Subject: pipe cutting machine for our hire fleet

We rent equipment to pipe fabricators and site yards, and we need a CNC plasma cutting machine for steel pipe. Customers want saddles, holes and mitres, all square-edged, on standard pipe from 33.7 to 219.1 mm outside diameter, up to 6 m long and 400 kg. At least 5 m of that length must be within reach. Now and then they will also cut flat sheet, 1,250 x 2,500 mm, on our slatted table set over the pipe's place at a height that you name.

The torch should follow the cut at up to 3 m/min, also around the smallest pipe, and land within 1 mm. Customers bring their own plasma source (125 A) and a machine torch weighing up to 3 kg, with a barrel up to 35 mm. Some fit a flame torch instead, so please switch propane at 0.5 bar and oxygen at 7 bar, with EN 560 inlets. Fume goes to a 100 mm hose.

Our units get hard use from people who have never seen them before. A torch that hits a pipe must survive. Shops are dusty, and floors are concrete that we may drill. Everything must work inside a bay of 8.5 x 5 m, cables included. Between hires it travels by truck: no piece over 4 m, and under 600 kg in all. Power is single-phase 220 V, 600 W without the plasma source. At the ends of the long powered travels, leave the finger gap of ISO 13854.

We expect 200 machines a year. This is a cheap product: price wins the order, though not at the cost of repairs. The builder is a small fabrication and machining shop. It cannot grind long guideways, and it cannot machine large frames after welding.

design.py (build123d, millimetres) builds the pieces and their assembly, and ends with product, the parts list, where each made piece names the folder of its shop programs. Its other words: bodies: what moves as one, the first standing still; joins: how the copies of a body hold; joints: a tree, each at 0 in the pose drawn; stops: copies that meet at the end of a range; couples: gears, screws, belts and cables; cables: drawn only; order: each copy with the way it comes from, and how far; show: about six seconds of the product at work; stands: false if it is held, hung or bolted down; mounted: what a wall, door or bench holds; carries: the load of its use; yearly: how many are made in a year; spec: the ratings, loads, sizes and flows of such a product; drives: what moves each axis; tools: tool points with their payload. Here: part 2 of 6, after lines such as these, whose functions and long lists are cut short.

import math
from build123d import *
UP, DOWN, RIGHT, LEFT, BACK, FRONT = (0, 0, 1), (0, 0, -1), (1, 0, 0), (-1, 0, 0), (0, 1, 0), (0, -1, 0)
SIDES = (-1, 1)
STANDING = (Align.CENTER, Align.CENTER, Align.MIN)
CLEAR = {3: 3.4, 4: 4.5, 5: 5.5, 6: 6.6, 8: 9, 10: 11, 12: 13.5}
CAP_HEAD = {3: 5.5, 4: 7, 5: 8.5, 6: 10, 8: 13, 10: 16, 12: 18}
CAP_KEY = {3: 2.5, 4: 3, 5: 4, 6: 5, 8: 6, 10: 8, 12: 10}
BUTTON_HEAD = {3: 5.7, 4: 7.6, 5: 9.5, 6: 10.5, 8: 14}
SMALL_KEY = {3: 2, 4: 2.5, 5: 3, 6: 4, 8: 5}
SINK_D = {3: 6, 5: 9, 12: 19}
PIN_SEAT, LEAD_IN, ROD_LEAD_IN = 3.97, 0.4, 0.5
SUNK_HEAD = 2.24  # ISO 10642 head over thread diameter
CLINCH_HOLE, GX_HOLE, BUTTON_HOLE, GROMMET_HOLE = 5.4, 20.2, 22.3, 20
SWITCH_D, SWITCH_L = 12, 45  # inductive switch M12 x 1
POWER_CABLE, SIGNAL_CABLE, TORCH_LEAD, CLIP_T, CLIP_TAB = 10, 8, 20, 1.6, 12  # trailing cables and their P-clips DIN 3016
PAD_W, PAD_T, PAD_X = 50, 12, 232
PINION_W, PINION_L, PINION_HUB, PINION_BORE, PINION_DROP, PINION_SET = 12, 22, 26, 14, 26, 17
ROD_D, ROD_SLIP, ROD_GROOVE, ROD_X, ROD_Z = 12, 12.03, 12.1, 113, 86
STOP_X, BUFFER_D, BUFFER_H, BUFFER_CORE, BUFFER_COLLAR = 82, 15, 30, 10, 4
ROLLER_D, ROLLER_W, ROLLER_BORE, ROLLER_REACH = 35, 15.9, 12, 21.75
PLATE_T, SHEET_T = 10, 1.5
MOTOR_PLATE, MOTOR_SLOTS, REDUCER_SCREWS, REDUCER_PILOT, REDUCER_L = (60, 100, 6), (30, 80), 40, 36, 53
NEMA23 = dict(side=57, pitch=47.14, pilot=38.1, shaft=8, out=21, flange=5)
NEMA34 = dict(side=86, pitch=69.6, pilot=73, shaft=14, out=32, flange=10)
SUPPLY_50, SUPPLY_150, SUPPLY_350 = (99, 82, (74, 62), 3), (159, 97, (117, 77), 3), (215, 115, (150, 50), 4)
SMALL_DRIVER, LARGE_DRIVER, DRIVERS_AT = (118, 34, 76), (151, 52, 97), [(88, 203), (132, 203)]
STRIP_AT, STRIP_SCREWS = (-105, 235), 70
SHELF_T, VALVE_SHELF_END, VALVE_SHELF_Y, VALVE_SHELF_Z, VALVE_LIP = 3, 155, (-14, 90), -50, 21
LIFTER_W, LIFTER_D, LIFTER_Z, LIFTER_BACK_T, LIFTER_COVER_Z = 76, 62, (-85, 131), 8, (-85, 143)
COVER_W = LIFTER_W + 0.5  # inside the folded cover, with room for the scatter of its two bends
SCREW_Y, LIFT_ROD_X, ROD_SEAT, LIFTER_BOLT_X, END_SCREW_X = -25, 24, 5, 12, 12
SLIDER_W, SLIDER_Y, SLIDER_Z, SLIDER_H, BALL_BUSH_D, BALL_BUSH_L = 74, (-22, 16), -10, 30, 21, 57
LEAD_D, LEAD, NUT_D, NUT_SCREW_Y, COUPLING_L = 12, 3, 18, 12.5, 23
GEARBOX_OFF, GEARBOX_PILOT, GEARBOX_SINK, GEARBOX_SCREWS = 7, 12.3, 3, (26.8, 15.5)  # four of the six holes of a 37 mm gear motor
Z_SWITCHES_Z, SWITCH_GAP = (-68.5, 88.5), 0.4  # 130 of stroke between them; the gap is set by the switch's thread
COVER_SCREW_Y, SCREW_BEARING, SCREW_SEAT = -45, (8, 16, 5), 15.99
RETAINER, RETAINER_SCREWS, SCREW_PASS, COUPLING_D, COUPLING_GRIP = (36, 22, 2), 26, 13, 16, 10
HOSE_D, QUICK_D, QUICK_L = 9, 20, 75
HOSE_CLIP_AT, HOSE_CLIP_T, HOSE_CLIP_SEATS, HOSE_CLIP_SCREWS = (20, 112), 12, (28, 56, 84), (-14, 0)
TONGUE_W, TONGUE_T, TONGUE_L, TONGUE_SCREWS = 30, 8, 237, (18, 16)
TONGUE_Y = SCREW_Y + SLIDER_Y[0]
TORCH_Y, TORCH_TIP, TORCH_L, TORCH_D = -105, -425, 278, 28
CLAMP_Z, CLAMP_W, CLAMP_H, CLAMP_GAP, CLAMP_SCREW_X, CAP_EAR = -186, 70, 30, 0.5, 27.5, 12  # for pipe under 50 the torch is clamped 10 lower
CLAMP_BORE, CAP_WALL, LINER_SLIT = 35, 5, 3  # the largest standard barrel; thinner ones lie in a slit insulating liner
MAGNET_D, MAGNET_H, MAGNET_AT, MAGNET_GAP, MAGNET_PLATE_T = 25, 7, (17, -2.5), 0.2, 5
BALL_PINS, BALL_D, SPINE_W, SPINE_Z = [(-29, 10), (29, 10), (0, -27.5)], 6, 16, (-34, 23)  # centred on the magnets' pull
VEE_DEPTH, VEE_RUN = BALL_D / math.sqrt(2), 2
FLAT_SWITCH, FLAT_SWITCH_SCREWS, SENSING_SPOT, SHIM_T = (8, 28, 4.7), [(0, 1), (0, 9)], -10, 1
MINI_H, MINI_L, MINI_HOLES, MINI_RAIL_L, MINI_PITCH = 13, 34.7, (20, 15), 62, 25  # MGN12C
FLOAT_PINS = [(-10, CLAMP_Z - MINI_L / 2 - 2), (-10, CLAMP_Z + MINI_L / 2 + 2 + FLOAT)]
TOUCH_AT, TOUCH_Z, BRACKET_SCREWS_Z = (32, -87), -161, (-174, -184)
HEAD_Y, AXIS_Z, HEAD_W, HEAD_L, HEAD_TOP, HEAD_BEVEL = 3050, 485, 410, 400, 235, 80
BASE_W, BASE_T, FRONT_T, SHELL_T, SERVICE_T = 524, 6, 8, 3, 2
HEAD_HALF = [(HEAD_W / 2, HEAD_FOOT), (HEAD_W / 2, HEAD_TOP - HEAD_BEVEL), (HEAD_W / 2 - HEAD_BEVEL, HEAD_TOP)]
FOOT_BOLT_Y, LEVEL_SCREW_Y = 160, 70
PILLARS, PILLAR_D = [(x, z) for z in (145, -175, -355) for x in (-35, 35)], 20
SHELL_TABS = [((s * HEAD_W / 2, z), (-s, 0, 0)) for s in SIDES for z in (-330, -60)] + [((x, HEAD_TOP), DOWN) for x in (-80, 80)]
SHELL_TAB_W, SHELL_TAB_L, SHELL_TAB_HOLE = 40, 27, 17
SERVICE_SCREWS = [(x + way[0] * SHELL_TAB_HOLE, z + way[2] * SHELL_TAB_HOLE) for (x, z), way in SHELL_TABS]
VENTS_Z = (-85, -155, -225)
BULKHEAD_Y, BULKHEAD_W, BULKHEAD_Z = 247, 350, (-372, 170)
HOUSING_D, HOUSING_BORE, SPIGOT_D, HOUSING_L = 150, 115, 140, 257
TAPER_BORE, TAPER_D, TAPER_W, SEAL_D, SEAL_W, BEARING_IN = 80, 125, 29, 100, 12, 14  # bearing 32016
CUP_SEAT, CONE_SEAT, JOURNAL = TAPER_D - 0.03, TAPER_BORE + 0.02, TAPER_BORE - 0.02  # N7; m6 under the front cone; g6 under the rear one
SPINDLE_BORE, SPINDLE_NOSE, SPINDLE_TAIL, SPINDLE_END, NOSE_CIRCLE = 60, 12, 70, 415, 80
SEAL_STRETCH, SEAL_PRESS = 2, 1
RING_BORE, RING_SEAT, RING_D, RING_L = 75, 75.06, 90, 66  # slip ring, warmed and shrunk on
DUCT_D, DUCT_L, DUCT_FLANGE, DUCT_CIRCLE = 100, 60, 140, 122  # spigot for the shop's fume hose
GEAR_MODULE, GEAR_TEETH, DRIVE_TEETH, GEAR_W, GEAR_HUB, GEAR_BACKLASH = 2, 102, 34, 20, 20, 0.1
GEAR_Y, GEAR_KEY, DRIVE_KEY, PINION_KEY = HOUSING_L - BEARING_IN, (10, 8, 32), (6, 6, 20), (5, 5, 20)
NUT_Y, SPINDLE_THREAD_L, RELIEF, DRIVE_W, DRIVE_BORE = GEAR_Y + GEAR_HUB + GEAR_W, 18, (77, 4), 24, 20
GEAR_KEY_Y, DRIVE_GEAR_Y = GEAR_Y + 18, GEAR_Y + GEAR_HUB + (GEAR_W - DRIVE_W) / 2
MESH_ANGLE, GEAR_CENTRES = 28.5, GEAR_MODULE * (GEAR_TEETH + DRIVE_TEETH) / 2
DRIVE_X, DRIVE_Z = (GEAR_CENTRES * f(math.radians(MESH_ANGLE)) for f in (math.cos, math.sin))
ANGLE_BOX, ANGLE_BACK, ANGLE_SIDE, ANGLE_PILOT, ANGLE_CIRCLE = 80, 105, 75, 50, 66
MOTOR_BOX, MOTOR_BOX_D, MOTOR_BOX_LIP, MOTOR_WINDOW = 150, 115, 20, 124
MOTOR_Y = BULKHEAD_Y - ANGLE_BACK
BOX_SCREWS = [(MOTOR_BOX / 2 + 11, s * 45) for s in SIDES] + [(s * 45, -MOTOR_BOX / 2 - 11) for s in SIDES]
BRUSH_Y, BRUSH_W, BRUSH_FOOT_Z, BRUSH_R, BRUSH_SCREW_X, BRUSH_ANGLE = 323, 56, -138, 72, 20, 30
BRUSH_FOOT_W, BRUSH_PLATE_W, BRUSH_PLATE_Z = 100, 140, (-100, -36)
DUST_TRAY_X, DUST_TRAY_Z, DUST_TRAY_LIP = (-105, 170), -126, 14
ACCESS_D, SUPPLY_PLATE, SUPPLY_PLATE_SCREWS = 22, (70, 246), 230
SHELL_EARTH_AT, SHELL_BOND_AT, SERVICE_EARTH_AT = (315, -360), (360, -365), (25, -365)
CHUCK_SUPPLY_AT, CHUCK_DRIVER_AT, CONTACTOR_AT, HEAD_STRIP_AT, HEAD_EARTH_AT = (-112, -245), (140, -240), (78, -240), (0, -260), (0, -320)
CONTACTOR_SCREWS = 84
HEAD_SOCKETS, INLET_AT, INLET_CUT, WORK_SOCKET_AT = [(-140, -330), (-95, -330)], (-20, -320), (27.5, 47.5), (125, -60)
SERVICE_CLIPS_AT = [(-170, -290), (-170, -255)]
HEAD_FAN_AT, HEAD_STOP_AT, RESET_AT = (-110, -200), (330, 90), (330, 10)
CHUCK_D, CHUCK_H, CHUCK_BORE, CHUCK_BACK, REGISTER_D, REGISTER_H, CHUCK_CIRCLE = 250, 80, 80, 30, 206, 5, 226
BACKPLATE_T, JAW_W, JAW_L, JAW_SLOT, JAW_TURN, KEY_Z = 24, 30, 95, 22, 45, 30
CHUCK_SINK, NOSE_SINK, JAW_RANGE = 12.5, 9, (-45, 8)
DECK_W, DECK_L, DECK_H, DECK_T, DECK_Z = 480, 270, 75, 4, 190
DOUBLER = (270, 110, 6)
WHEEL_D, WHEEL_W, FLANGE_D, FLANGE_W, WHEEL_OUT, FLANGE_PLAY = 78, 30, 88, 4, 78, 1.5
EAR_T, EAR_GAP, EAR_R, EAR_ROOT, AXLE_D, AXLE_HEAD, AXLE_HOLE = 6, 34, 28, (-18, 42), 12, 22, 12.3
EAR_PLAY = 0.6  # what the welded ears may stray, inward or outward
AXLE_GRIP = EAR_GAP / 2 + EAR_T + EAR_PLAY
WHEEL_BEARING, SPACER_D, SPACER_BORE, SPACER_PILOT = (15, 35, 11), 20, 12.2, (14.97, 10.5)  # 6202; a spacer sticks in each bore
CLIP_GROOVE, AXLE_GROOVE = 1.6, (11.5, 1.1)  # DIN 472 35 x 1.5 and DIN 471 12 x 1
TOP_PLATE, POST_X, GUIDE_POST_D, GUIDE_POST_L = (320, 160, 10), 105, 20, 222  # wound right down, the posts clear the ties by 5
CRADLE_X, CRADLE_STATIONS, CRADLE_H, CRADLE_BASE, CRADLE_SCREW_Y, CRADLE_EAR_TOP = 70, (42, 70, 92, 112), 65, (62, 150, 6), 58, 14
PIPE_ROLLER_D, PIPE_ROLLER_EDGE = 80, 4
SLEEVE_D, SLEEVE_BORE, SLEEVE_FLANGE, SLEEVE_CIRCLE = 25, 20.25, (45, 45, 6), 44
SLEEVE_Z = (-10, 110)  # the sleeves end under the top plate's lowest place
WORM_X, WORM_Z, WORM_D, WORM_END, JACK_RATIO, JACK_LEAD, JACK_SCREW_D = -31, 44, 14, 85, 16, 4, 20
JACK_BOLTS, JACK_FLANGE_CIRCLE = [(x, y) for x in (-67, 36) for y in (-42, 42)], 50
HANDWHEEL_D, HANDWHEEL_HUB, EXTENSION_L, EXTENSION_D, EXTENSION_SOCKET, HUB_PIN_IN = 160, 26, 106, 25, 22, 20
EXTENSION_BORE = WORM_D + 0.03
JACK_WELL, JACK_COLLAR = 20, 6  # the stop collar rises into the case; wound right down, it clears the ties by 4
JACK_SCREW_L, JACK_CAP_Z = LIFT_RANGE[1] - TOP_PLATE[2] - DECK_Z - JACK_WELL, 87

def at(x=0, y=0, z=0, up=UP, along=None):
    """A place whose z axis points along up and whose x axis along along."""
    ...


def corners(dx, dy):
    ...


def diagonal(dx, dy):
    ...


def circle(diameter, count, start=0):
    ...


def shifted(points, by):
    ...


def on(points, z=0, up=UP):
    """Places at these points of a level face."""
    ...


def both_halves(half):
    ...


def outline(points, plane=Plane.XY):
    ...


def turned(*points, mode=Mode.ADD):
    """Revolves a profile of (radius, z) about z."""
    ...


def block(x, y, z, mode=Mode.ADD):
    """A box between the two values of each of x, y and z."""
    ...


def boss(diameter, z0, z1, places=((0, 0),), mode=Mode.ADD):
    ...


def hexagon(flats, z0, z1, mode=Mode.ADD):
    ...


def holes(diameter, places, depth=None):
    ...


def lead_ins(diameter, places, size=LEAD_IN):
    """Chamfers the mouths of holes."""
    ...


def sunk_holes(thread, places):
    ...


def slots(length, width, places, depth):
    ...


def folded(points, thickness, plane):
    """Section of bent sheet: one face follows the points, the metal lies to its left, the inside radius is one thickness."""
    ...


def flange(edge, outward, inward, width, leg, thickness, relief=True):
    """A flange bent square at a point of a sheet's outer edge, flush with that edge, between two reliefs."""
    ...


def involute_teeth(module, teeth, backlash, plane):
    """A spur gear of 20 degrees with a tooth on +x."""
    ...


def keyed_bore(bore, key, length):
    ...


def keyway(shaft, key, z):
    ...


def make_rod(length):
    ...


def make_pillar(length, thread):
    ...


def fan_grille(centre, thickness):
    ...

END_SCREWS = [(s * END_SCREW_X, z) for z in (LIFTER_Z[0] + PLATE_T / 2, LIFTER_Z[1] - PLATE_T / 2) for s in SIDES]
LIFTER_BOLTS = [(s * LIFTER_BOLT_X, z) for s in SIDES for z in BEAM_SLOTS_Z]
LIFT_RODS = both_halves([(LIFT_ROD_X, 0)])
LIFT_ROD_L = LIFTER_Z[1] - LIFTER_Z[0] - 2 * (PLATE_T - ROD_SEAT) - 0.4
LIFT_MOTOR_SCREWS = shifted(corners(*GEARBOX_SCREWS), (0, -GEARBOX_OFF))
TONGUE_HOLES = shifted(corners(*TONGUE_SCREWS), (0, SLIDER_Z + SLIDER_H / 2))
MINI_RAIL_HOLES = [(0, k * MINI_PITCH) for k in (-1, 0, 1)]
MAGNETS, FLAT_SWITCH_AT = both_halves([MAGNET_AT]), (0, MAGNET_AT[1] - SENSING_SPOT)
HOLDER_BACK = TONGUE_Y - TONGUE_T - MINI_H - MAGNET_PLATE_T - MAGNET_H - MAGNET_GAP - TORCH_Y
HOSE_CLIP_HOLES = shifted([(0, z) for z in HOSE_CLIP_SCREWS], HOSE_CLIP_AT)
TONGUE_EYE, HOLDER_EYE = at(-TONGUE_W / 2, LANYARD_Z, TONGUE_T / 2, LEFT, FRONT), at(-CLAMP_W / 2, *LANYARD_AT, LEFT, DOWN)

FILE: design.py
def make_lifter_back():
    with BuildPart() as back:
        block((-LIFTER_W / 2, LIFTER_W / 2), LIFTER_Z, (0, LIFTER_BACK_T))
        sunk_holes(5, on(LIFTER_BOLTS, LIFTER_BACK_T))
        sunk_holes(4, on(END_SCREWS, 0, DOWN) + on(HOSE_CLIP_HOLES, LIFTER_BACK_T))
        holes(SWITCH_D, [(0, z) for z in Z_SWITCHES_Z])
    return back.part


def lifter_end(seats):
    """The blank of both end plates, about the lead screw's axis."""
    rear = -LIFTER_BACK_T - SCREW_Y
    block((-LIFTER_W / 2, LIFTER_W / 2), (-LIFTER_D - SCREW_Y, rear), (0, PLATE_T))
    holes(ROD_SLIP, seats, ROD_SEAT)
    lead_ins(ROD_SLIP, seats)
    holes(4, [at(s * END_SCREW_X, rear, PLATE_T / 2, BACK) for s in SIDES], 9.5)
    holes(4, [at(s * LIFTER_W / 2, COVER_SCREW_Y - SCREW_Y, PLATE_T / 2, (s, 0, 0)) for s in SIDES], 10)


def make_lifter_foot():
    with BuildPart() as foot:
        lifter_end(on(LIFT_RODS, PLATE_T))
        with Locations(at(up=DOWN)):
            CounterBoreHole(SCREW_PASS / 2, SCREW_SEAT / 2, SCREW_BEARING[2])
        lead_ins(SCREW_SEAT, [at(up=DOWN)])
        holes(3, diagonal(RETAINER_SCREWS, 0))
        with BuildSketch(), Locations((0, SLIDER_Y[0] + 2)):
            RectangleRounded(TONGUE_W + 4, 40, 3.5, align=(Align.CENTER, Align.MAX))
        extrude(amount=PLATE_T, mode=Mode.SUBTRACT)
    return foot.part


def make_bearing_retainer():
    """It shuts the lead screw's bearing in, so that thrust goes into the foot both ways and none into the gear motor."""
    with BuildPart() as retainer:
        Box(*RETAINER, align=STANDING)
        fillet(retainer.edges().filter_by(Axis.Z), 4)
        holes(SCREW_PASS, [(0, 0)])
        holes(CLEAR[3], diagonal(RETAINER_SCREWS, 0))
    return retainer.part


def make_lifter_head():
    with BuildPart() as head:
        lifter_end(on(LIFT_RODS, 0, DOWN))
        holes(GEARBOX_PILOT, [(0, 0)])
        with Locations(*on(LIFT_MOTOR_SCREWS, 0, DOWN)):
            CounterBoreHole(CLEAR[3] / 2, SINK_D[3] / 2, GEARBOX_SINK)
    return head.part


def make_lifter_rod():
    return make_rod(LIFT_ROD_L)


def make_slider():
    with BuildPart() as slider:
        block((-SLIDER_W / 2, SLIDER_W / 2), SLIDER_Y, (0, SLIDER_H))
        holes(BALL_BUSH_D, LIFT_RODS)
        holes(NUT_D, [(0, 0)])
        chamfer(slider.edges().filter_by(GeomType.CIRCLE).group_by(Axis.Z)[-1], LEAD_IN)
        holes(3, on(diagonal(0, 2 * NUT_SCREW_Y), SLIDER_H), 8)
        holes(4, [at(x, SLIDER_Y[0], z - SLIDER_Z, FRONT) for x, z in TONGUE_HOLES], 9.5)
    return slider.part


def make_tongue():
    top = SLIDER_Z + SLIDER_H
    with BuildPart() as tongue:
        block((-TONGUE_W / 2, TONGUE_W / 2), (top - TONGUE_L, top), (0, TONGUE_T))
        sunk_holes(4, on(TONGUE_HOLES, TONGUE_T))
        holes(3, shifted(MINI_RAIL_HOLES[::2], (0, CLAMP_Z)))  # the block always covers the middle hole
        holes(PIN_SEAT, FLOAT_PINS)
        holes(3, [at(TONGUE_W / 2, z, TONGUE_T / 2, RIGHT) for z in BRACKET_SCREWS_Z], 6.5)
        holes(4, [TONGUE_EYE], 8)
    return tongue.part


def make_magnet_plate():
    with BuildPart() as plate:
        with BuildSketch() as sketch:
            Rectangle(CLAMP_W, CLAMP_H)
            with Locations((0, SPINE_Z[0])):
                Rectangle(SPINE_W, SPINE_Z[1] - SPINE_Z[0], align=(Align.CENTER, Align.MIN))
            fillet(sketch.vertices(), 2.5)
        extrude(amount=MAGNET_PLATE_T)
        sunk_holes(3, on(corners(*MINI_HOLES), MAGNET_PLATE_T))
        holes(4, MAGNETS)
        holes(PIN_SEAT, BALL_PINS)
        holes(3, shifted(FLAT_SWITCH_SCREWS, FLAT_SWITCH_AT))
    return plate.part


def make_switch_shim():
    """It sets the collision switch 1.5 off the holder: the switch lets go when the holder has risen 0.7."""
    with BuildPart() as shim:
        Box(*FLAT_SWITCH[:2], SHIM_T, align=STANDING)
        holes(CLEAR[3], FLAT_SWITCH_SCREWS)
    return shim.part


def make_torch_holder():
    """Three radial vees seat it on three ball pins without play; the magnets only pull, with 240 N across their gap.
    At the nozzle, 12 or 28 N along the pipe tip it off; 40 N across the pipe lift it 3 out of the vees, and it drops."""
    with BuildPart() as holder:
        block((-CLAMP_W / 2, CLAMP_W / 2), (CLAMP_GAP, HOLDER_BACK), (-CLAMP_H / 2, CLAMP_H / 2))
        block((-SPINE_W / 2, SPINE_W / 2), (CLAMP_GAP, HOLDER_BACK), (SPINE_Z[0], 0))
        holes(CLAMP_BORE, [(0, 0)])
        holes(6, [at(s * CLAMP_SCREW_X, CLAMP_GAP, 0, FRONT) for s in SIDES], 14)
        holes(4, [HOLDER_EYE], 8)
        for x, z in BALL_PINS:
            with BuildSketch(Plane(at(x, HOLDER_BACK, z, FRONT, (x, 0, z - MAGNET_AT[1])))):
                SlotCenterToCenter(VEE_RUN, 2 * VEE_DEPTH)
            extrude(amount=VEE_DEPTH - 0.1, taper=45, mode=Mode.SUBTRACT)
    return holder.part


def make_torch_liner():
    with BuildPart() as liner:
        Cylinder(CLAMP_BORE / 2, CLAMP_H)
        holes(TORCH_D, [(0, 0)])
        chamfer(liner.edges().filter_by(GeomType.CIRCLE), 0.5)
        Box(CLAMP_BORE, LINER_SLIT, CLAMP_H, align=(Align.MIN, Align.CENTER, Align.CENTER), mode=Mode.SUBTRACT)
    return liner.part


def make_torch_cap():
    with BuildPart() as cap:
        with BuildSketch() as sketch:
            Circle(CLAMP_BORE / 2 + CAP_WALL)
            Rectangle(CLAMP_W, 2 * CAP_EAR)
            fillet(sketch.vertices().filter_by(lambda v: abs(v.X) < CLAMP_W / 2 - 1), 5.5)
            Circle(CLAMP_BORE / 2, mode=Mode.SUBTRACT)
            split(bisect_by=Plane.XZ.offset(CLAMP_GAP))
        extrude(amount=CLAMP_H / 2, both=True)
        holes(CLEAR[6], [at(s * CLAMP_SCREW_X, 0, 0, FRONT) for s in SIDES])
    return cap.part


def make_switch_bracket():
    x, y = TOUCH_AT
    leg_y = TONGUE_Y - TONGUE_T / 2
    with BuildPart() as bracket:
        section = [(x + 12, TOUCH_Z), (TONGUE_W / 2, TOUCH_Z), (TONGUE_W / 2, BRACKET_SCREWS_Z[1] - 6)]
        extrude(folded(section, SHELF_T, Plane.XZ.offset(-leg_y)), 9, both=True)
        block((x - 9, x + 12), (y - 11, leg_y), (TOUCH_Z - SHELF_T, TOUCH_Z))
        holes(SWITCH_D, on([TOUCH_AT], TOUCH_Z), SHELF_T)
        holes(CLEAR[3], [at(0, leg_y, z, RIGHT) for z in BRACKET_SCREWS_Z], 40)
    return bracket.part


def make_hose_clip():
    """Three sprung jaws behind the lifter keep the gas couplings while no flame torch is fitted."""
    jaw, low = QUICK_D / 2 + 2, HOSE_CLIP_SCREWS[0] - 6
    with BuildPart() as clip:
        with BuildSketch():
            Polygon((0, low), (HOSE_CLIP_SEATS[-1] + 3, low), (HOSE_CLIP_SEATS[-1] + 3, 1 - jaw), (13, 1 - jaw), (13, 6), (0, 6), align=None)
            with Locations(*[(y, 0) for y in HOSE_CLIP_SEATS]):
                Circle(jaw)
                Circle(QUICK_D / 2, mode=Mode.SUBTRACT)
                Rectangle(QUICK_D - 1.2, jaw, align=(Align.CENTER, Align.MIN), mode=Mode.SUBTRACT)
        extrude(amount=HOSE_CLIP_T / 2, both=True)
        holes(4, [at(0, z, 0, LEFT) for z in HOSE_CLIP_SCREWS], 9)
    return clip.part


def make_lifter_cover():
    side, front, (low, top) = COVER_W / 2 + SHEET_T, -LIFTER_D - 3 * SHEET_T, LIFTER_COVER_Z
    with BuildPart() as cover:
        section = [(-side, -1), (-side, front), (side, front), (side, -1)]
        extrude(folded(section, SHEET_T, Plane.XY.offset(low)), top - low)
        flange((0, front, top), UP, BACK, COVER_W - 6 * SHEET_T, -1 - front, SHEET_T)
        block((0.4 - COVER_W / 2, COVER_W / 2 - 0.4), (front + 4 * SHEET_T, -1), (top - SHEET_T, top))
        holes(39, on([(0, SCREW_Y - GEARBOX_OFF)], top), SHEET_T)
        holes(CLEAR[4], [at(0, COVER_SCREW_Y, z, RIGHT) for _, z in END_SCREWS[::2]])
    return cover.part


# ---------------------------------------------------------------- headstock

BULKHEAD_TAPS = (shifted(diagonal(0, LARGE_DRIVER[0] - 9), CHUCK_DRIVER_AT) + shifted(diagonal(0, CONTACTOR_SCREWS), CONTACTOR_AT)
                 + shifted(diagonal(STRIP_SCREWS, 0), HEAD_STRIP_AT))
CHUCK_SUPPLY_SCREWS = corners(*SUPPLY_350[2][::-1])
CHUCK_ACCESS = circle(CHUCK_CIRCLE, 3, MESH_ANGLE + JAW_TURN + 30)  # a long key reaches the chuck's screws from the service opening
SHELL_EARTH, SHELL_BOND = at(SHELL_T - HEAD_W / 2, *SHELL_EARTH_AT, RIGHT), at(-HEAD_W / 2, *SHELL_BOND_AT, LEFT)
SHELL_NUTS = ([at(x, HEAD_L - SHELL_T, z, FRONT) for x, z in SERVICE_SCREWS]
              + [at(HEAD_W / 2 - SHELL_T, y, z, LEFT) for y, z in shifted(BOX_SCREWS, (MOTOR_Y, DRIVE_Z))])
ANGLE_SCREWS = shifted(circle(ANGLE_CIRCLE, 4, 45), (DRIVE_X, DRIVE_Z))
BRUSHES = [at(0, BRUSH_Y, 0, BACK, LEFT) * Rot(0, 0, s * BRUSH_ANGLE) * Pos(0, -BRUSH_R) for s in SIDES]
BRUSH_SCREWS = [brush * at(s * BRUSH_SCREW_X) for brush in BRUSHES for s in SIDES]
DUCT_SCREWS, RING_Y = circle(DUCT_CIRCLE, 3, 90), NUT_Y + SPINDLE_THREAD_L


def make_headstock_base():
    with BuildPart() as base:
        Box(BASE_W, HEAD_L, BASE_T, align=STANDING)
        fillet(base.edges().filter_by(Axis.Z), 5)
        slots(22, CLEAR[12], on(corners(2 * PAD_X, 2 * FOOT_BOLT_Y), BASE_T), BASE_T)
        holes(6, corners(2 * PAD_X, 2 * LEVEL_SCREW_Y))  # screws here lift it while shims go under the bolts
    return base.part


def make_headstock_front():
    with BuildPart() as front:
        with BuildSketch() as sketch:
            Polygon(*both_halves(HEAD_HALF), align=None)
            fillet(sketch.vertices().filter_by(lambda v: v.Y > 0), 2 * SHELL_T)
        extrude(amount=-FRONT_T)
        holes(SPIGOT_D, [(0, 0)])
        holes(ACCESS_D, CHUCK_ACCESS)
        sunk_holes(8, on(PILLARS))
    return front.part


def make_headstock_shell():
    with BuildPart() as shell:
        extrude(folded(both_halves(HEAD_HALF), SHELL_T, Plane.XZ.offset(-HEAD_L)), HEAD_L - FRONT_T)
        for (x, z), inward in SHELL_TABS:
            flange((x, HEAD_L, z), BACK, inward, SHELL_TAB_W, SHELL_TAB_L, SHELL_T)
        holes(CLINCH_HOLE, SHELL_NUTS, SHELL_T)
        holes(5, [SHELL_EARTH, SHELL_BOND], SHELL_T)
        with BuildSketch(Plane.YZ.offset(HEAD_W / 2)), Locations((MOTOR_Y, DRIVE_Z)):
            RectangleRounded(MOTOR_WINDOW, MOTOR_WINDOW, 8)
        extrude(amount=-SHELL_T, mode=Mode.SUBTRACT)
        slots(160, 5, [at(HEAD_W / 2, HEAD_L / 2, z + 11 * k, RIGHT) for z in VENTS_Z for k in range(-2, 3)], SHELL_T)
        holes(BUTTON_HOLE, [at(-HEAD_W / 2, y, z, LEFT) for y, z in (HEAD_STOP_AT, RESET_AT)], SHELL_T)
    return shell.part


def make_motor_box():
    """A tray with its corners welded, and a lip at the back and underneath."""
    half, lip, wall = MOTOR_BOX / 2, MOTOR_BOX / 2 + MOTOR_BOX_LIP, MOTOR_BOX / 2 - 3 * SHEET_T
    with BuildPart() as box:
        block((-wall, wall), (-wall, wall), (MOTOR_BOX_D - SHEET_T, MOTOR_BOX_D))
        for outward, has_lip, reach in ((RIGHT, True, half), (LEFT, False, half), (FRONT, True, half - 2), (BACK, False, half - 2)):
            plane = Plane((0, 0, 0), x_dir=outward, z_dir=Vector(outward).cross(Vector(UP)))
            rim = [(lip, SHEET_T), (half, SHEET_T)] if has_lip else [(half, 0)]
            extrude(folded([*rim, (half, MOTOR_BOX_D), (wall, MOTOR_BOX_D)], SHEET_T, plane), wall, both=True)
            low, high = 3 * SHEET_T * has_lip, MOTOR_BOX_D - 3 * SHEET_T
            extrude(outline([(half - SHEET_T, low), (half, low), (half, high), (half - SHEET_T, high)], plane), reach, both=True)
        holes(CLEAR[4], BOX_SCREWS)
    return box.part


def make_service_panel():
    with BuildPart() as panel:
        with BuildSketch() as sketch:
            Polygon(*both_halves(HEAD_HALF), align=None)
            fillet(sketch.vertices(), 2 * SHELL_T)
            with Locations(INLET_AT):
                Rectangle(*INLET_CUT, mode=Mode.SUBTRACT)
        extrude(amount=SERVICE_T)
        holes(SPINDLE_TAIL + 5, [(0, 0)])  # fume leaves through the spindle
        holes(CLEAR[4] + 0.5, SERVICE_SCREWS)  # room for the welded shell's tolerance
        holes(5, [SERVICE_EARTH_AT])
        holes(CLINCH_HOLE, SERVICE_CLIPS_AT + DUCT_SCREWS)
        holes(GX_HOLE, HEAD_SOCKETS + [WORK_SOCKET_AT])
        fan_grille(HEAD_FAN_AT, SERVICE_T)
    return panel.part


def make_bulkhead():
    low, top = BULKHEAD_Z
    with BuildPart() as bulkhead:
        with BuildSketch() as sketch:
            Polygon(*both_halves([(BULKHEAD_W / 2, low), (BULKHEAD_W / 2, top - 60), (BULKHEAD_W / 2 - 60, top)]), align=None)
            fillet(sketch.vertices(), 8)
        extrude(amount=-FRONT_T)
        holes(SPIGOT_D, [(0, 0)])
        holes(ACCESS_D, CHUCK_ACCESS)
        holes(ANGLE_PILOT, [(DRIVE_X, DRIVE_Z)])
        holes(CLEAR[8], PILLARS)
        holes(CLEAR[6], ANGLE_SCREWS)
        holes(BUTTON_HEAD[4] + 2.4, shifted(CHUCK_SUPPLY_SCREWS, CHUCK_SUPPLY_AT))
        holes(4, BULKHEAD_TAPS + shifted(diagonal(0, SUPPLY_PLATE_SCREWS), CHUCK_SUPPLY_AT) + both_halves([(BRUSH_SCREW_X, BRUSH_FOOT_Z)]))
        holes(5, [HEAD_EARTH_AT])
    return bulkhead.part


def make_supply_plate():
    """With it the chuck's supply comes out through the service opening."""
    with BuildPart() as plate:
        Box(*SUPPLY_PLATE, SHEET_T, align=STANDING)
        fillet(plate.edges().filter_by(Axis.Z), 4)
        holes(CLEAR[4], CHUCK_SUPPLY_SCREWS + diagonal(0, SUPPLY_PLATE_SCREWS))
    return plate.part


def make_bulkhead_pillar():
    return make_pillar(BULKHEAD_Y - FRONT_T, 8)


def make_bearing_housing():
    spigot, seat, depth = SPIGOT_D / 2 - 0.06, CUP_SEAT / 2, BEARING_IN + TAPER_W
    with BuildPart() as housing:
        turned((seat + 1, 0), (spigot - 1, 0), (spigot, 1), (spigot, FRONT_T), (HOUSING_D / 2, FRONT_T), (HOUSING_D / 2, BULKHEAD_Y),
               (spigot, BULKHEAD_Y), (spigot, HOUSING_L - 1), (spigot - 1, HOUSING_L), (seat + 1, HOUSING_L), (seat, HOUSING_L - 1),
               (seat, HOUSING_L - depth), (HOUSING_BORE / 2, HOUSING_L - depth), (HOUSING_BORE / 2, depth), (seat, depth), (seat, 1))
    return housing.part


def make_spindle():
    journal, seat, tail = JOURNAL / 2, RING_SEAT / 2, SPINDLE_TAIL / 2  # the thread is M80 x 2
    with BuildPart() as spindle:
        turned((SPINDLE_BORE / 2, -SPINDLE_NOSE), (SEAL_D / 2 - 1, -SPINDLE_NOSE), (SEAL_D / 2, 1 - SPINDLE_NOSE), (SEAL_D / 2, BEARING_IN - 1),
               (SEAL_D / 2 - 1, BEARING_IN), (CONE_SEAT / 2, BEARING_IN), (CONE_SEAT / 2, BEARING_IN + TAPER_W), (journal, BEARING_IN + TAPER_W),
               (journal, NUT_Y - RELIEF[1]), (RELIEF[0] / 2, NUT_Y - RELIEF[1]), (RELIEF[0] / 2, NUT_Y),
               (TAPER_BORE / 2, NUT_Y), (TAPER_BORE / 2, RING_Y - 1.5), (TAPER_BORE / 2 - 1.5, RING_Y), (seat, RING_Y),
               (seat, RING_Y + RING_L), (tail, RING_Y + RING_L + 5), (tail, SPINDLE_END - 1), (tail - 1, SPINDLE_END),
               (SPINDLE_BORE / 2, SPINDLE_END))
        keyway(TAPER_BORE, GEAR_KEY, GEAR_KEY_Y)
        holes(8, on(circle(NOSE_CIRCLE, 6), -SPINDLE_NOSE, DOWN), 14)
    return spindle.part


def make_slip_ring():
    with BuildPart() as ring:
        add(make_ring(RING_BORE, RING_D, RING_L))
        chamfer(ring.edges().filter_by(GeomType.CIRCLE), 0.5)
    return ring.part


def make_chuck_backplate():
    recess, well = SPINDLE_NOSE - CHUCK_BACK, NOSE_CIRCLE / 2 + 8
    with BuildPart() as plate:
        turned((SPINDLE_BORE / 2, recess), (SEAL_D / 2 + 0.025, recess), (SEAL_D / 2 + 0.025, 0.5 - BACKPLATE_T), (SEAL_D / 2 + 0.5, -BACKPLATE_T),
               (CHUCK_D / 2 - 1, -BACKPLATE_T), (CHUCK_D / 2, 1 - BACKPLATE_T), (CHUCK_D / 2, 0), (REGISTER_D / 2 - 0.01, 0),
               (REGISTER_D / 2 - 0.01, REGISTER_H - 1), (REGISTER_D / 2 - 1, REGISTER_H), (well, REGISTER_H),
               (well, REGISTER_H - NOSE_SINK), (SPINDLE_BORE / 2, REGISTER_H - NOSE_SINK))
        with Locations(*on(circle(CHUCK_CIRCLE, 3, 30), -BACKPLATE_T, DOWN)):
            CounterBoreHole(CLEAR[12] / 2, SINK_D[12] / 2, CHUCK_SINK)
        holes(CLEAR[8], circle(NOSE_CIRCLE, 6, -JAW_TURN))
    return plate.part


def make_spindle_gear():
    with BuildPart() as gear:
        extrude(involute_teeth(GEAR_MODULE, GEAR_TEETH, GEAR_BACKLASH, Plane.XY.offset(GEAR_HUB)), GEAR_W)
        turned((0, 0), (SEAL_D / 2 - 1, 0), (SEAL_D / 2, 2), (SEAL_D / 2, GEAR_HUB), (0, GEAR_HUB))  # the rear seal runs on the hub
        keyed_bore(TAPER_BORE, GEAR_KEY, GEAR_HUB + GEAR_W)
    return gear.part


def make_drive_gear():
    with BuildPart() as gear:
        extrude(involute_teeth(GEAR_MODULE, DRIVE_TEETH, GEAR_BACKLASH, Plane.XY), DRIVE_W)
        keyed_bore(DRIVE_BORE, DRIVE_KEY, DRIVE_W)
    return gear.part


def make_brush_bracket():
    foot, web = BULKHEAD_Y + FRONT_T + SHELF_T, BRUSH_FOOT_Z + 17
    with BuildPart() as bracket:
        section = [(foot, BRUSH_FOOT_Z - 10), (foot, web), (BRUSH_Y, web), (BRUSH_Y, BRUSH_PLATE_Z[0])]
        extrude(folded(section, SHELF_T, Plane.YZ), BRUSH_FOOT_W / 2, both=True)
        block((-BRUSH_PLATE_W / 2, BRUSH_PLATE_W / 2), (BRUSH_Y - SHELF_T, BRUSH_Y), BRUSH_PLATE_Z)
        holes(RING_D + 8, [at(0, BRUSH_Y, 0, BACK)], SHELF_T)
        holes(CLEAR[4], [at(s * BRUSH_SCREW_X, foot, BRUSH_FOOT_Z, BACK) for s in SIDES], SHELF_T)
        holes(CLINCH_HOLE, BRUSH_SCREWS, SHELF_T)
    return bracket.part


def make_dust_tray():
    """It keeps brush dust and gear grease off the mains parts underneath."""
    (left, right), floor, front, back = DUST_TRAY_X, DUST_TRAY_Z, BULKHEAD_Y + FRONT_T + SHELF_T, HEAD_L - 2
    with BuildPart() as tray:
        section = [(left, floor + DUST_TRAY_LIP), (left, floor), (right, floor), (right, floor + DUST_TRAY_LIP)]
        extrude(folded(section, SHEET_T, Plane.XZ.offset(-back)), back - front)
        flange(((left + right) / 2, back, floor), BACK, UP, right - left - 16, DUST_TRAY_LIP, SHEET_T)
        flange((0, front, floor + SHEET_T), FRONT, DOWN, BRUSH_FOOT_W, 24, SHEET_T)
        holes(CLEAR[4], [at(s * BRUSH_SCREW_X, front, BRUSH_FOOT_Z, FRONT) for s in SIDES], SHEET_T)
    return tray.part


# ---------------------------------------------------------------- trolleys

POSTS = both_halves([(POST_X, 0)])
SLEEVE_SCREWS = [p for post in POSTS for p in shifted(circle(SLEEVE_CIRCLE, 4, 45), post)]
TOP_PLATE_SCREWS = circle(JACK_FLANGE_CIRCLE, 3, 90)


def deck_holes(sleeve_screw, jack_bolt):
    holes(SLEEVE_D + 0.6, POSTS)
    holes(36, [(0, 0)])
    holes(sleeve_screw, SLEEVE_SCREWS)
    holes(jack_bolt, JACK_BOLTS)


def make_deck():
    """A tray, open side down, with its corners welded."""
    flat_x, flat_y = DECK_W / 2 - 2.5 * DECK_T, DECK_L / 2 - 2.5 * DECK_T
    with BuildPart() as deck:
        for plane, half, width, reach in ((Plane.XZ, DECK_W / 2, flat_y, DECK_L / 2 - DECK_T - 0.4), (Plane.YZ, DECK_L / 2, flat_x, DECK_W / 2)):
            extrude(folded(both_halves([(half, -DECK_H), (half, 0)]), DECK_T, plane), width, both=True)
            for s in SIDES:
                skirt = [(s * (half - DECK_T), -DECK_H), (s * half, -DECK_H), (s * half, -2.25 * DECK_T), (s * (half - DECK_T), -2.25 * DECK_T)]
                extrude(outline(skirt, plane), reach, both=True)
        deck_holes(CLEAR[5], CLEAR[6])
    return deck.part


def make_deck_doubler():
    """Welded under the deck, it spreads the jack's load and carries the threads."""
    with BuildPart() as doubler:
        Box(*DOUBLER, align=(Align.CENTER, Align.CENTER, Align.MAX))
        fillet(doubler.edges().filter_by(Axis.Z), 8)
        deck_holes(5, 6)
    return doubler.part


def make_wheel_ear():
    """About its axle; the root that is welded to the deck lies toward +x."""
    low, top = EAR_ROOT
    with BuildPart() as ear:
        with BuildSketch() as sketch:
            Polygon((-EAR_R, -EAR_R - 3), (WHEEL_OUT, low), (WHEEL_OUT, top), (-EAR_R, top - 6), align=None)
            fillet(sketch.vertices().group_by(Axis.X)[0], EAR_R)
        extrude(amount=EAR_T / 2, both=True)
        holes(AXLE_HOLE, [(0, 0)])
    return ear.part


def bearing_bore():
    """Seat for two bearings between a shoulder and a DIN 472 circlip."""
    _, outside, width = WHEEL_BEARING
    seat, half = outside / 2, WHEEL_W / 2
    turned((0, -half), (seat - 2, -half), (seat - 2, -width), (seat, -width), (seat, width), (seat + 1, width), (seat + 1, width + CLIP_GROOVE),
           (seat, width + CLIP_GROOVE), (seat, half - 0.5), (seat + 0.5, half), (0, half), mode=Mode.SUBTRACT)


def make_wheel():
    half, tread, rim = WHEEL_W / 2, WHEEL_D / 2, FLANGE_D / 2
    with BuildPart() as wheel:
        turned((0, -half), (rim - 0.5, -half), (rim, 0.5 - half), (rim, FLANGE_W - half - 1), (rim - 1, FLANGE_W - half),
               (tread, FLANGE_W - half), (tread, half - 1), (tread - 1, half), (0, half))
        bearing_bore()
    return wheel.part


def make_pipe_roller():
    with BuildPart() as roller:
        Cylinder(PIPE_ROLLER_D / 2, WHEEL_W)
        fillet(roller.edges().filter_by(GeomType.CIRCLE), PIPE_ROLLER_EDGE)
        bearing_bore()
    return roller.part


def make_axle():
    half, r, head = EAR_GAP / 2 + EAR_T, AXLE_D / 2, AXLE_HEAD / 2
    root, land = AXLE_GROOVE[0] / 2, AXLE_GRIP + AXLE_GROOVE[1]
    with BuildPart() as axle:
        turned((0, -half - 5), (head, -half - 5), (head, -half), (r, -half), (r, AXLE_GRIP), (root, AXLE_GRIP), (root, land),
               (r, land), (r, AXLE_GRIP + 3.5), (r - 0.5, AXLE_GRIP + 4), (0, AXLE_GRIP + 4))
    return axle.part


def make_axle_spacer():
    """Its shoulder lies on z = 0, against the bearing."""
    width, pilot, length = (EAR_GAP - EAR_PLAY) / 2 - WHEEL_BEARING[2], SPACER_PILOT[0] / 2, SPACER_PILOT[1]
    with BuildPart() as spacer:
        turned((0, -width), (SPACER_D / 2, -width), (SPACER_D / 2, 0), (pilot, 0), (pilot, length - LEAD_IN), (pilot - LEAD_IN, length), (0, length))
        holes(SPACER_BORE, [(0, 0)])
        lead_ins(SPACER_BORE, [at(0, 0, -width, DOWN)], 0.8)
    return spacer.part


def make_top_plate():
    with BuildPart() as plate:
        Box(*TOP_PLATE, align=(Align.CENTER, Align.CENTER, Align.MAX))
        fillet(plate.edges().filter_by(Axis.Z), 2)
        sunk_holes(6, on(TOP_PLATE_SCREWS))
        sunk_holes(8, on(POSTS))
        # Cradle stations for pipe from 32, 100, 168 and 196 up to 220
        holes(CLEAR[6], [p for x in CRADLE_STATIONS for p in corners(2 * x, 2 * CRADLE_SCREW_Y)])
    return plate.part


def make_guide_post():
    with BuildPart() as post:
        Cylinder(GUIDE_POST_D / 2, GUIDE_POST_L, align=(Align.CENTER, Align.CENTER, Align.MAX))
        chamfer(post.edges().filter_by(GeomType.CIRCLE), ROD_LEAD_IN)
        holes(8, [(0, 0)], 18)
    return post.part


def make_post_sleeve():
    """The post slides in it on grease; its play lets the top plate flex under the heaviest pipe."""
    with BuildPart() as sleeve:
        boss(SLEEVE_D, *SLEEVE_Z)
        holes(SLEEVE_BORE, [(0, 0)])
        lead_ins(SLEEVE_BORE, [at(z=SLEEVE_Z[1])], 0.8)
    return sleeve.part


def make_sleeve_flange():
    with BuildPart() as plate:
        Box(*SLEEVE_FLANGE, align=STANDING)
        fillet(plate.edges().filter_by(Axis.Z), 4)
        holes(SLEEVE_D + 0.2, [(0, 0)])
        holes(CLEAR[5], circle(SLEEVE_CIRCLE, 4, 45))
    return plate.part


def make_cradle_base():
    with BuildPart() as base:
        Box(*CRADLE_BASE, align=STANDING)
        fillet(base.edges().filter_by(Axis.Z), 2)
        holes(6, diagonal(0, 2 * CRADLE_SCREW_Y))
    return base.part


def make_cradle_ear():
    half = CRADLE_BASE[0] / 2
    with BuildPart() as ear:
        block((-half, half), (CRADLE_BASE[2] - CRADLE_H, CRADLE_EAR_TOP), (-EAR_T / 2, EAR_T / 2))
        fillet(ear.edges().filter_by(Axis.Z).group_by(Axis.Y)[-1], 18)
        holes(AXLE_HOLE, [(0, 0)])
    return ear.part

def make_handwheel_shaft():
    body, stub, shoulder = EXTENSION_D / 2, WORM_D / 2 - 0.01, EXTENSION_L - HANDWHEEL_HUB
    with BuildPart() as shaft:
        turned((0, 0), (body - 0.5, 0), (body, 0.5), (body, shoulder), (stub, shoulder), (stub, EXTENSION_L - 0.5), (stub - 0.5, EXTENSION_L),
               (0, EXTENSION_L))
        holes(EXTENSION_BORE, [at(up=DOWN)], EXTENSION_SOCKET)
        holes(5, [at(body, 0, EXTENSION_SOCKET / 2, RIGHT)], body - 5)
        holes(PIN_SEAT, [at(0, 0, EXTENSION_L - HUB_PIN_IN, RIGHT)])
    return shaft.part


# ---------------------------------------------------------------- standard parts


def shank(d, length):
    return (0, -length), (d / 2 - 0.4, -length), (d / 2, 0.4 - length)


def make_cap_screw(d, length):
    head = CAP_HEAD[d] / 2
    with BuildPart() as screw:
        turned(*shank(d, length), (d / 2, 0), (head, 0), (head, 0.9 * d), (head - 0.1 * d, d), (0, d))
        hexagon(CAP_KEY[d], 0.45 * d, d, Mode.SUBTRACT)
    return screw.part


def make_button_screw(d, length):
    head = BUTTON_HEAD[d] / 2
    with BuildPart() as screw:
        turned(*shank(d, length), (d / 2, 0), (head, 0), (head, 0.1 * d), (0.8 * head, 0.35 * d), (0.48 * head, 0.55 * d), (0, 0.55 * d))
        hexagon(SMALL_KEY[d], 0.2 * d, d, Mode.SUBTRACT)
    return screw.part


def make_sunk_screw(d, length):
    head = SUNK_HEAD * d / 2
    with BuildPart() as screw:
        turned(*shank(d, length), (d / 2, d / 2 - head), (head, 0), (0, 0))
        hexagon(SMALL_KEY[d], -0.44 * d, 0, Mode.SUBTRACT)
    return screw.part


def make_set_screw(d, length):
    with BuildPart() as screw:
        turned(*shank(d, length), (d / 2, 0), (0, 0))
        hexagon(d / 2, -2, 0, Mode.SUBTRACT)
    return screw.part


def make_nut(d, flats, height):
    with BuildPart() as nut:
        hexagon(flats, 0, height)
        holes(d, [(0, 0)])
    return nut.part


def make_nylon_nut(d, flats, height, overall):
    with BuildPart() as nut:
        hexagon(flats, 0, height)
        turned((0, height), (0.47 * flats, height), (0.4 * flats, overall), (0, overall))
        holes(d, [(0, 0)])
    return nut.part


def make_ring(bore, outside, width):
    with BuildPart() as ring:
        Cylinder(outside / 2, width, align=STANDING)
        holes(bore, [(0, 0)])
    return ring.part


def make_dowel(d, length):
    with BuildPart() as dowel:
        Cylinder(d / 2, length, align=STANDING)
        chamfer(dowel.edges().filter_by(GeomType.CIRCLE), 0.4)
    return dowel.part


def make_key(width, height, length):
    with BuildPart() as key:
        with BuildSketch():
            SlotOverall(length, width)
        extrude(amount=height)
    return key.part


def make_circlip(bore, outside, thickness, gap):
    with BuildPart() as clip:
        add(make_ring(bore, outside, thickness))
        block((-gap / 2, gap / 2), (-outside, 0), (0, thickness), Mode.SUBTRACT)
    return clip.part


def make_clinch_nut():
    with BuildPart() as nut:
        turned((2, -0.9), (CLINCH_HOLE / 2, -0.9), (CLINCH_HOLE / 2, 0), (3.95, 0), (3.95, 2), (2, 2))
    return nut.part


def make_clinch_stud(d, length):
    with BuildPart() as stud:
        turned((0, 0), (d / 2, 0), (d / 2, length - 0.6), (d / 2 - 0.6, length), (0, length))
    return stud.part


def make_slot_nut(d, length, width, height):
    with BuildPart() as nut:
        block((-length / 2, length / 2), (-width / 2, width / 2), (-height, 0))
        block((-length / 2, length / 2), (0.1 - d / 2, d / 2 - 0.1), (0, 0.8))
        holes(d, [(0, 0)])
    return nut.part


def make_standoff(d, flats, height):
    with BuildPart() as standoff:
        hexagon(flats, 0, height)
        boss(d, -6, 0)
        holes(d, [at(z=height)], 10)
    return standoff.part


def make_stop_pin():
    core, collar = BUFFER_CORE / 2, BUFFER_D / 2 - 0.5
    with BuildPart() as pin:
        turned(*shank(6, 7), (3, 0), (collar, 0), (collar, BUFFER_COLLAR), (core, BUFFER_COLLAR), (core, BUFFER_H), (0, BUFFER_H))
        hexagon(CAP_KEY[6], BUFFER_H - 4, BUFFER_H, Mode.SUBTRACT)
    return pin.part


def make_pot_magnet():
    with BuildPart() as magnet:
        boss(MAGNET_D, 0, MAGNET_H)
        holes(SUNK_HEAD * 4, [at(z=MAGNET_H)], 0.3)
        sunk_holes(4, [at(z=MAGNET_H - 0.3)])
    return magnet.part


def make_inner_ring(bore, outside, width):
    return make_ring(bore, bore + 0.32 * (outside - bore), width)


def make_outer_ring(bore, outside, width):
    return make_ring(bore + 0.32 * (outside - bore) + 0.1, outside, width)


def make_guide_roller():
    with BuildPart() as roller:
        add(make_outer_ring(ROLLER_BORE, ROLLER_D, ROLLER_W))
        with Locations((0, 0, ROLLER_W / 2)):
            Torus(ROLLER_REACH, ROD_D / 2 + 0.02, mode=Mode.SUBTRACT)
    return roller.part


def make_bearing_cone():
    """Inner ring with its rollers; the back face lies on z = 0."""
    with BuildPart() as cone:
        turned((TAPER_BORE / 2, 0), (52, 0), (52, 4), (59, 6), (54, 27), (47, TAPER_W), (TAPER_BORE / 2, TAPER_W))
    return cone.part


def make_bearing_cup():
    with BuildPart() as cup:
        turned((58.8, 7), (TAPER_D / 2, 7), (TAPER_D / 2, TAPER_W - 1), (TAPER_D / 2 - 1, TAPER_W), (53.6, TAPER_W))
    return cup.part


def make_shaft_seal():
    lip, rim = SEAL_D / 2, TAPER_D / 2
    with BuildPart() as seal:
        turned((lip + 1, 0), (rim, 0), (rim, SEAL_W), (rim - 2.5, SEAL_W), (rim - 2.5, 2.5), (lip + 3, 2.5), (lip + 3, 9), (lip, 9), (lip, 6))
    return seal.part


def make_lock_nut():
    with BuildPart() as nut:
        turned((TAPER_BORE / 2, 0), (47.5, 0), (52.5, 3), (52.5, 15), (TAPER_BORE / 2, 15))
        with PolarLocations(52.5, 4):
            Box(7, 8, 30, mode=Mode.SUBTRACT)
    return nut.part


def make_v_ring():
    """Drawn free: it is stretched onto the spindle, and the panel at z = 0 bends its lip back."""
    bore, lip = (SPINDLE_TAIL - SEAL_STRETCH) / 2, -SEAL_PRESS
    with BuildPart() as ring:
        turned((bore + 6, lip), (bore + 6, lip + 1.2), (bore + 2.5, 3), (bore + 6, 3), (bore + 6, 9), (bore, 9), (bore, 3), (bore + 5.2, lip))
    return ring.part


def make_duct_spigot():
    with BuildPart() as spigot:
        boss(DUCT_FLANGE, 0, SHEET_T)
        boss(DUCT_D, 0, DUCT_L)
        holes(DUCT_D - 2 * SHEET_T, [(0, 0)])
        holes(CLEAR[4], DUCT_SCREWS)
    return spigot.part


def make_ball_pin():
    """Its shoulder lies on z = 0."""
    with BuildPart() as pin:
        turned(*shank(4, MAGNET_PLATE_T - 0.2), (2, 0), (0, 0))
        boss(BALL_D, 0, MAGNET_H + MAGNET_GAP)
        with Locations((0, 0, MAGNET_H + MAGNET_GAP)):
            Sphere(BALL_D / 2, arc_size1=0, align=STANDING)
    return pin.part


def clip_eye(d):
    return at(0, d / 2 + CLIP_TAB, d / 2 + CLIP_T)


def make_cable_clip(d, screw):
    """About its screw; the cable runs along x."""
    _, reach, height = clip_eye(d).position
    with BuildPart() as clip:
        with BuildSketch(Plane.YZ):
            Polygon((-6, 0), (reach, 0), (reach, CLIP_T), (-6, CLIP_T), align=None)
            with Locations((reach, height)):
                Circle(height)
                Circle(d / 2, mode=Mode.SUBTRACT)
        extrude(amount=6, both=True)
        holes(CLEAR[screw], [(0, 0)])
    return clip.part


def mini_rail_section(play):
    half = [(6 + play, 0), (6 + play, 4.5 + play), (5 + play, 5 + play), (5 + play, 6 - play), (6 + play, 6.5 - play), (6 + play, 8 + play)]
    return outline(both_halves(half), Plane.XZ)


def make_float_rail():
    with BuildPart() as rail:
        extrude(mini_rail_section(0), MINI_RAIL_L / 2, both=True)
        with Locations(*on(MINI_RAIL_HOLES, 8)):
            CounterBoreHole(1.75, 3, 4.5)
    return rail.part


def make_float_block():
    with BuildPart() as carriage:
        block((-13.5, 13.5), (-MINI_L / 2, MINI_L / 2), (3, MINI_H))
        extrude(mini_rail_section(0.03), MINI_L, both=True, mode=Mode.SUBTRACT)
        holes(3, on(corners(*MINI_HOLES), MINI_H), 3.5)
    return carriage.part


# ---------------------------------------------------------------- drives


def make_stepper(length, side, pitch, pilot, shaft, out, flange):
    """The flange's face lies on z = 0 and the shaft points to +z."""
    with BuildPart() as motor:
        block((-side / 2, side / 2), (-side / 2, side / 2), (-length, 0))
        chamfer(motor.edges().filter_by(Axis.Z), 3)
        with Locations(*on(corners(side, side), -length)):
            Box(side - pitch + 11, side - pitch + 11, length - flange, align=STANDING, mode=Mode.SUBTRACT)
        boss(pilot, 0, 1.6)
        holes(CLEAR[5], corners(pitch, pitch))
        boss(shaft + 0.1, 4 - length, 2, mode=Mode.SUBTRACT)
        boss(0.6 * side + 0.4, 12 - length, -12, mode=Mode.SUBTRACT)
    return motor.part


def make_stepper_rotor(length, side, pitch, pilot, shaft, out, flange):
    with BuildPart() as rotor:
        boss(shaft, 4.1 - length, out)
        boss(0.6 * side, 12.2 - length, -12.1)
        block((shaft / 2 - 0.5, shaft), (-shaft, shaft), (3, out), Mode.SUBTRACT)
    return rotor.part


def planet_carrier(ring, z):
    """Carrier disc and three planets of a 5:1 stage, at their pitch circles."""
    boss(ring - 0.4, z + 0.1, z + 6)
    boss(3 * ring / 8 - 0.4, z + 6, z + 17.9, circle(5 * ring / 8, 3))


def motor_socket(frame, face):
    """The input's bore, with the flat of the motor's shaft."""
    with BuildSketch(Plane.XY.offset(face)) as sketch:
        Circle(frame["shaft"] / 2)
        split(bisect_by=Plane.YZ.offset(frame["shaft"] / 2 - 0.5), keep=Keep.BOTTOM)
    extrude(sketch.sketch, -frame["out"], mode=Mode.SUBTRACT)


def make_reducer_case():
    """The output face lies on z = 0; the motor stands on top."""
    with BuildPart() as case:
        Box(NEMA23["side"], NEMA23["side"], REDUCER_L, align=STANDING)
        chamfer(case.edges().filter_by(Axis.Z), 3)
        boss(REDUCER_PILOT, -3, 0)
        turned((0, -3), (PINION_BORE / 2 + 0.05, -3), (PINION_BORE / 2 + 0.05, 12), (22, 12), (22, 30), (9.05, 30), (9.05, REDUCER_L - 2),
               (NEMA23["pilot"] / 2, REDUCER_L - 2), (NEMA23["pilot"] / 2, REDUCER_L), (0, REDUCER_L), mode=Mode.SUBTRACT)
        holes(5, on(corners(REDUCER_SCREWS, REDUCER_SCREWS), 0, DOWN) + on(corners(NEMA23["pitch"], NEMA23["pitch"]), REDUCER_L), 10)
    return case.part


def make_reducer_output():
    pinion = -MOTOR_PLATE[2] - PINION_DROP
    with BuildPart() as shaft:
        boss(PINION_BORE, pinion, 13)
        planet_carrier(44, 12)
        keyway(PINION_BORE, PINION_KEY, pinion + PINION_L / 2)
    return shaft.part


def make_reducer_input():
    with BuildPart() as sun:
        boss(11, 18.1, 30)
        boss(18, 30, REDUCER_L - 3)
        motor_socket(NEMA23, REDUCER_L)
    return sun.part


ANGLE_INPUT = at(0, 0, -ANGLE_BACK, RIGHT)


def make_angle_case():
    """The output face lies on z = 0 and the shaft points to +z; the motor comes from +x."""
    half = ANGLE_BOX / 2
    with BuildPart() as case:
        boss(ANGLE_BOX - 1, half - ANGLE_BACK, 0)
        boss(ANGLE_PILOT - 0.08, 0, 5)
        with Locations(ANGLE_INPUT):
            Box(ANGLE_BOX, ANGLE_BOX, ANGLE_BOX)
        with Locations(ANGLE_INPUT * at(z=half)):
            Box(NEMA34["side"], NEMA34["side"], ANGLE_SIDE - half, align=STANDING)
        turned((0, 5), (12.55, 5), (12.55, -20), (30, -20), (30, -38), (7.6, -38), (7.6, 28 - ANGLE_BACK), (0, 28 - ANGLE_BACK), mode=Mode.SUBTRACT)
        with Locations(ANGLE_INPUT):
            Box(56, 56, 56, mode=Mode.SUBTRACT)
        boss(28.1, 0, ANGLE_SIDE, [ANGLE_INPUT], Mode.SUBTRACT)
        boss(NEMA34["pilot"], ANGLE_SIDE - 2, ANGLE_SIDE, [ANGLE_INPUT], Mode.SUBTRACT)
        holes(6, circle(ANGLE_CIRCLE, 4, 45), 12)
        holes(5, [ANGLE_INPUT * p for p in on(corners(NEMA34["pitch"], NEMA34["pitch"]), ANGLE_SIDE)], 12)
    return case.part


def make_angle_output():
    """Output shaft and carrier, drawn in one with the sun's shaft and its mitre gear."""
    seat = DRIVE_GEAR_Y - BULKHEAD_Y
    with BuildPart() as shaft:
        turned((0, seat + DRIVE_W - 0.5), (DRIVE_BORE / 2, seat + DRIVE_W - 0.5), (DRIVE_BORE / 2, seat), (12.5, seat), (12.5, -20.1), (29.8, -20.1),
               (29.8, -37.9), (7.5, -37.9), (7.5, 27 - ANGLE_BACK), (24, 27 - ANGLE_BACK), (24, 24.2 - ANGLE_BACK), (15, 15.2 - ANGLE_BACK),
               (0, 15.2 - ANGLE_BACK))
        keyway(DRIVE_BORE, DRIVE_KEY, seat + DRIVE_W / 2)
        holes(6, [at(z=seat + DRIVE_W - 0.5)], 16)
    return shaft.part


def make_angle_input():
    with BuildPart() as shaft:
        turned((0, 15.2), (15, 15.2), (24, 24.2), (24, 27.9), (14, 27.9), (14, ANGLE_SIDE - 3), (0, ANGLE_SIDE - 3))
        motor_socket(NEMA34, ANGLE_SIDE)
    return shaft.part


def make_lift_motor():
    """The gearbox's face lies on z = 0 and the shaft points down."""
    with BuildPart() as motor:
        boss(37, 0, 22, [(0, -GEARBOX_OFF)])
        boss(34.5, 22, 53, [(0, -GEARBOX_OFF)])
        fillet(motor.edges().group_by(Axis.Z)[-1], 1.5)
        boss(12, -6, 0)
        boss(6.1, -6, 8, mode=Mode.SUBTRACT)
        holes(3, on(LIFT_MOTOR_SCREWS, 0, DOWN), 4)  # the screws may enter 3
    return motor.part


def make_lift_motor_shaft():
    with BuildPart() as shaft:
        boss(6, -21, 7.9)
        block((-3, 3), (-3, -2.5), (-21, -9), Mode.SUBTRACT)
    return shaft.part


LEAD_SCREW_L = LIFTER_Z[1] - LIFTER_Z[0] - 2 * PLATE_T - 1
LEAD_THREAD_L, LEAD_SCREW_END = LEAD_SCREW_L - COUPLING_L, 0.2 - PLATE_T
COUPLING_SCREWS = [at(0, -COUPLING_D / 2, z, FRONT) for z in (COUPLING_GRIP / 2, COUPLING_L - COUPLING_GRIP / 2)]


def make_lead_screw():
    """Rolled stock with both ends turned down; z = 0 is level with the top of the foot."""
    journal, shoulder = SCREW_BEARING[0] / 2 + 0.003, SCREW_BEARING[2] - PLATE_T  # k5
    top = LEAD_THREAD_L + COUPLING_GRIP
    with BuildPart() as screw:
        turned(*shank(2 * journal, -LEAD_SCREW_END), (journal, shoulder), (5, shoulder), (5, 0), (LEAD_D / 2, 1), (LEAD_D / 2, LEAD_THREAD_L),
               (3, LEAD_THREAD_L), (3, top - LEAD_IN), (3 - LEAD_IN, top), (0, top))
        block((-3, 3), (-3, -2.5), (LEAD_THREAD_L + 1, top), Mode.SUBTRACT)
        holes(4, [at(0, 0, LEAD_SCREW_END, DOWN)], 9)
    return screw.part


def make_coupling():
    """The helical cut that lets it flex is drawn as one groove."""
    with BuildPart() as coupling:
        add(make_ring(6, COUPLING_D, COUPLING_L))
        turned((5, COUPLING_GRIP + 1), (COUPLING_D, COUPLING_GRIP + 1), (COUPLING_D, COUPLING_GRIP + 2), (5, COUPLING_GRIP + 2), mode=Mode.SUBTRACT)
        holes(4, COUPLING_SCREWS, 6)
    return coupling.part


def make_lead_nut():
    with BuildPart() as nut:
        with BuildSketch():
            Circle(15.5)
            Rectangle(22, 40, mode=Mode.INTERSECT)
        extrude(amount=4)
        boss(NUT_D - 0.04, -20, 0)
        holes(LEAD_D, [(0, 0)])
        holes(CLEAR[3], diagonal(0, 2 * NUT_SCREW_Y))
    return nut.part


WORM = at(WORM_X, 0, WORM_Z, FRONT)


def make_jack_case():
    with BuildPart() as case:
        block((-75, 46), (-50, 50), (0, 10))
        block((-35, 45), (-33, 33), (10, 70))
        fillet(case.edges().filter_by(Axis.Z), 4)
        block((41, 45), (-26, 26), (16, 64), Mode.SUBTRACT)  # sunk panels leave ribs on the corners and along the top
        for side in SIDES:
            block((0, 38), (side * 29, side * 33), (16, 64), Mode.SUBTRACT)
        turned((0, 10), (38, 10), (38, 72), (42, 72), (42, 78), (41, 78), (41, 79), (42, 79), (42, 85), (40, 87), (0, 87))
        boss(50, -46, 46, [WORM])
        for side in SIDES:
            cover = WORM * at(up=(0, 0, side))
            boss(58, 43, 53, [cover])
            boss(32, 53, 58, [cover])
            boss(7, 53, 56, [cover * p for p in on(circle(46, 4, 45))])
        boss(7, 87, 90, circle(66, 4, 45))
        holes(CLEAR[6], on(JACK_BOLTS, 10), 10)
        holes(JACK_SCREW_D + 0.2, [(0, 0)])
        holes(29, [at(up=DOWN)], JACK_WELL)
        boss(44, WORM_Z - 20, WORM_Z + 20, mode=Mode.SUBTRACT)
        boss(19, -30, 30, [WORM], Mode.SUBTRACT)
        boss(WORM_D + 0.1, -48, 58, [WORM], Mode.SUBTRACT)
    return case.part


def make_jack_worm():
    with BuildPart() as worm:
        boss(WORM_D, -47.9, WORM_END)
        chamfer(worm.edges().group_by(Axis.Z)[-1], 0.8)
        boss(18, -29.9, 29.9)
        block((WORM_D / 2 - 1, WORM_D), (-WORM_D, WORM_D), (WORM_END - 20, WORM_END), Mode.SUBTRACT)
        holes(4, [at(z=WORM_END)], 6)
    return worm.part


def make_jack_screw():
    with BuildPart() as screw:
        turned((0, 0), (35, 0), (35, -8), (JACK_SCREW_D / 2, -8), (JACK_SCREW_D / 2, -JACK_SCREW_L), (14, -JACK_SCREW_L),
               (14, -JACK_SCREW_L - JACK_COLLAR), (0, -JACK_SCREW_L - JACK_COLLAR))
        holes(6, circle(JACK_FLANGE_CIRCLE, 3, 90), 8)
    return screw.part


def make_grease_nipple():
    with BuildPart() as nipple:
        hexagon(10, 0, 6)
        turned((0, 6), (2.5, 6), (2.5, 11), (3.5, 13), (2, 17), (0, 17))
    return nipple.part
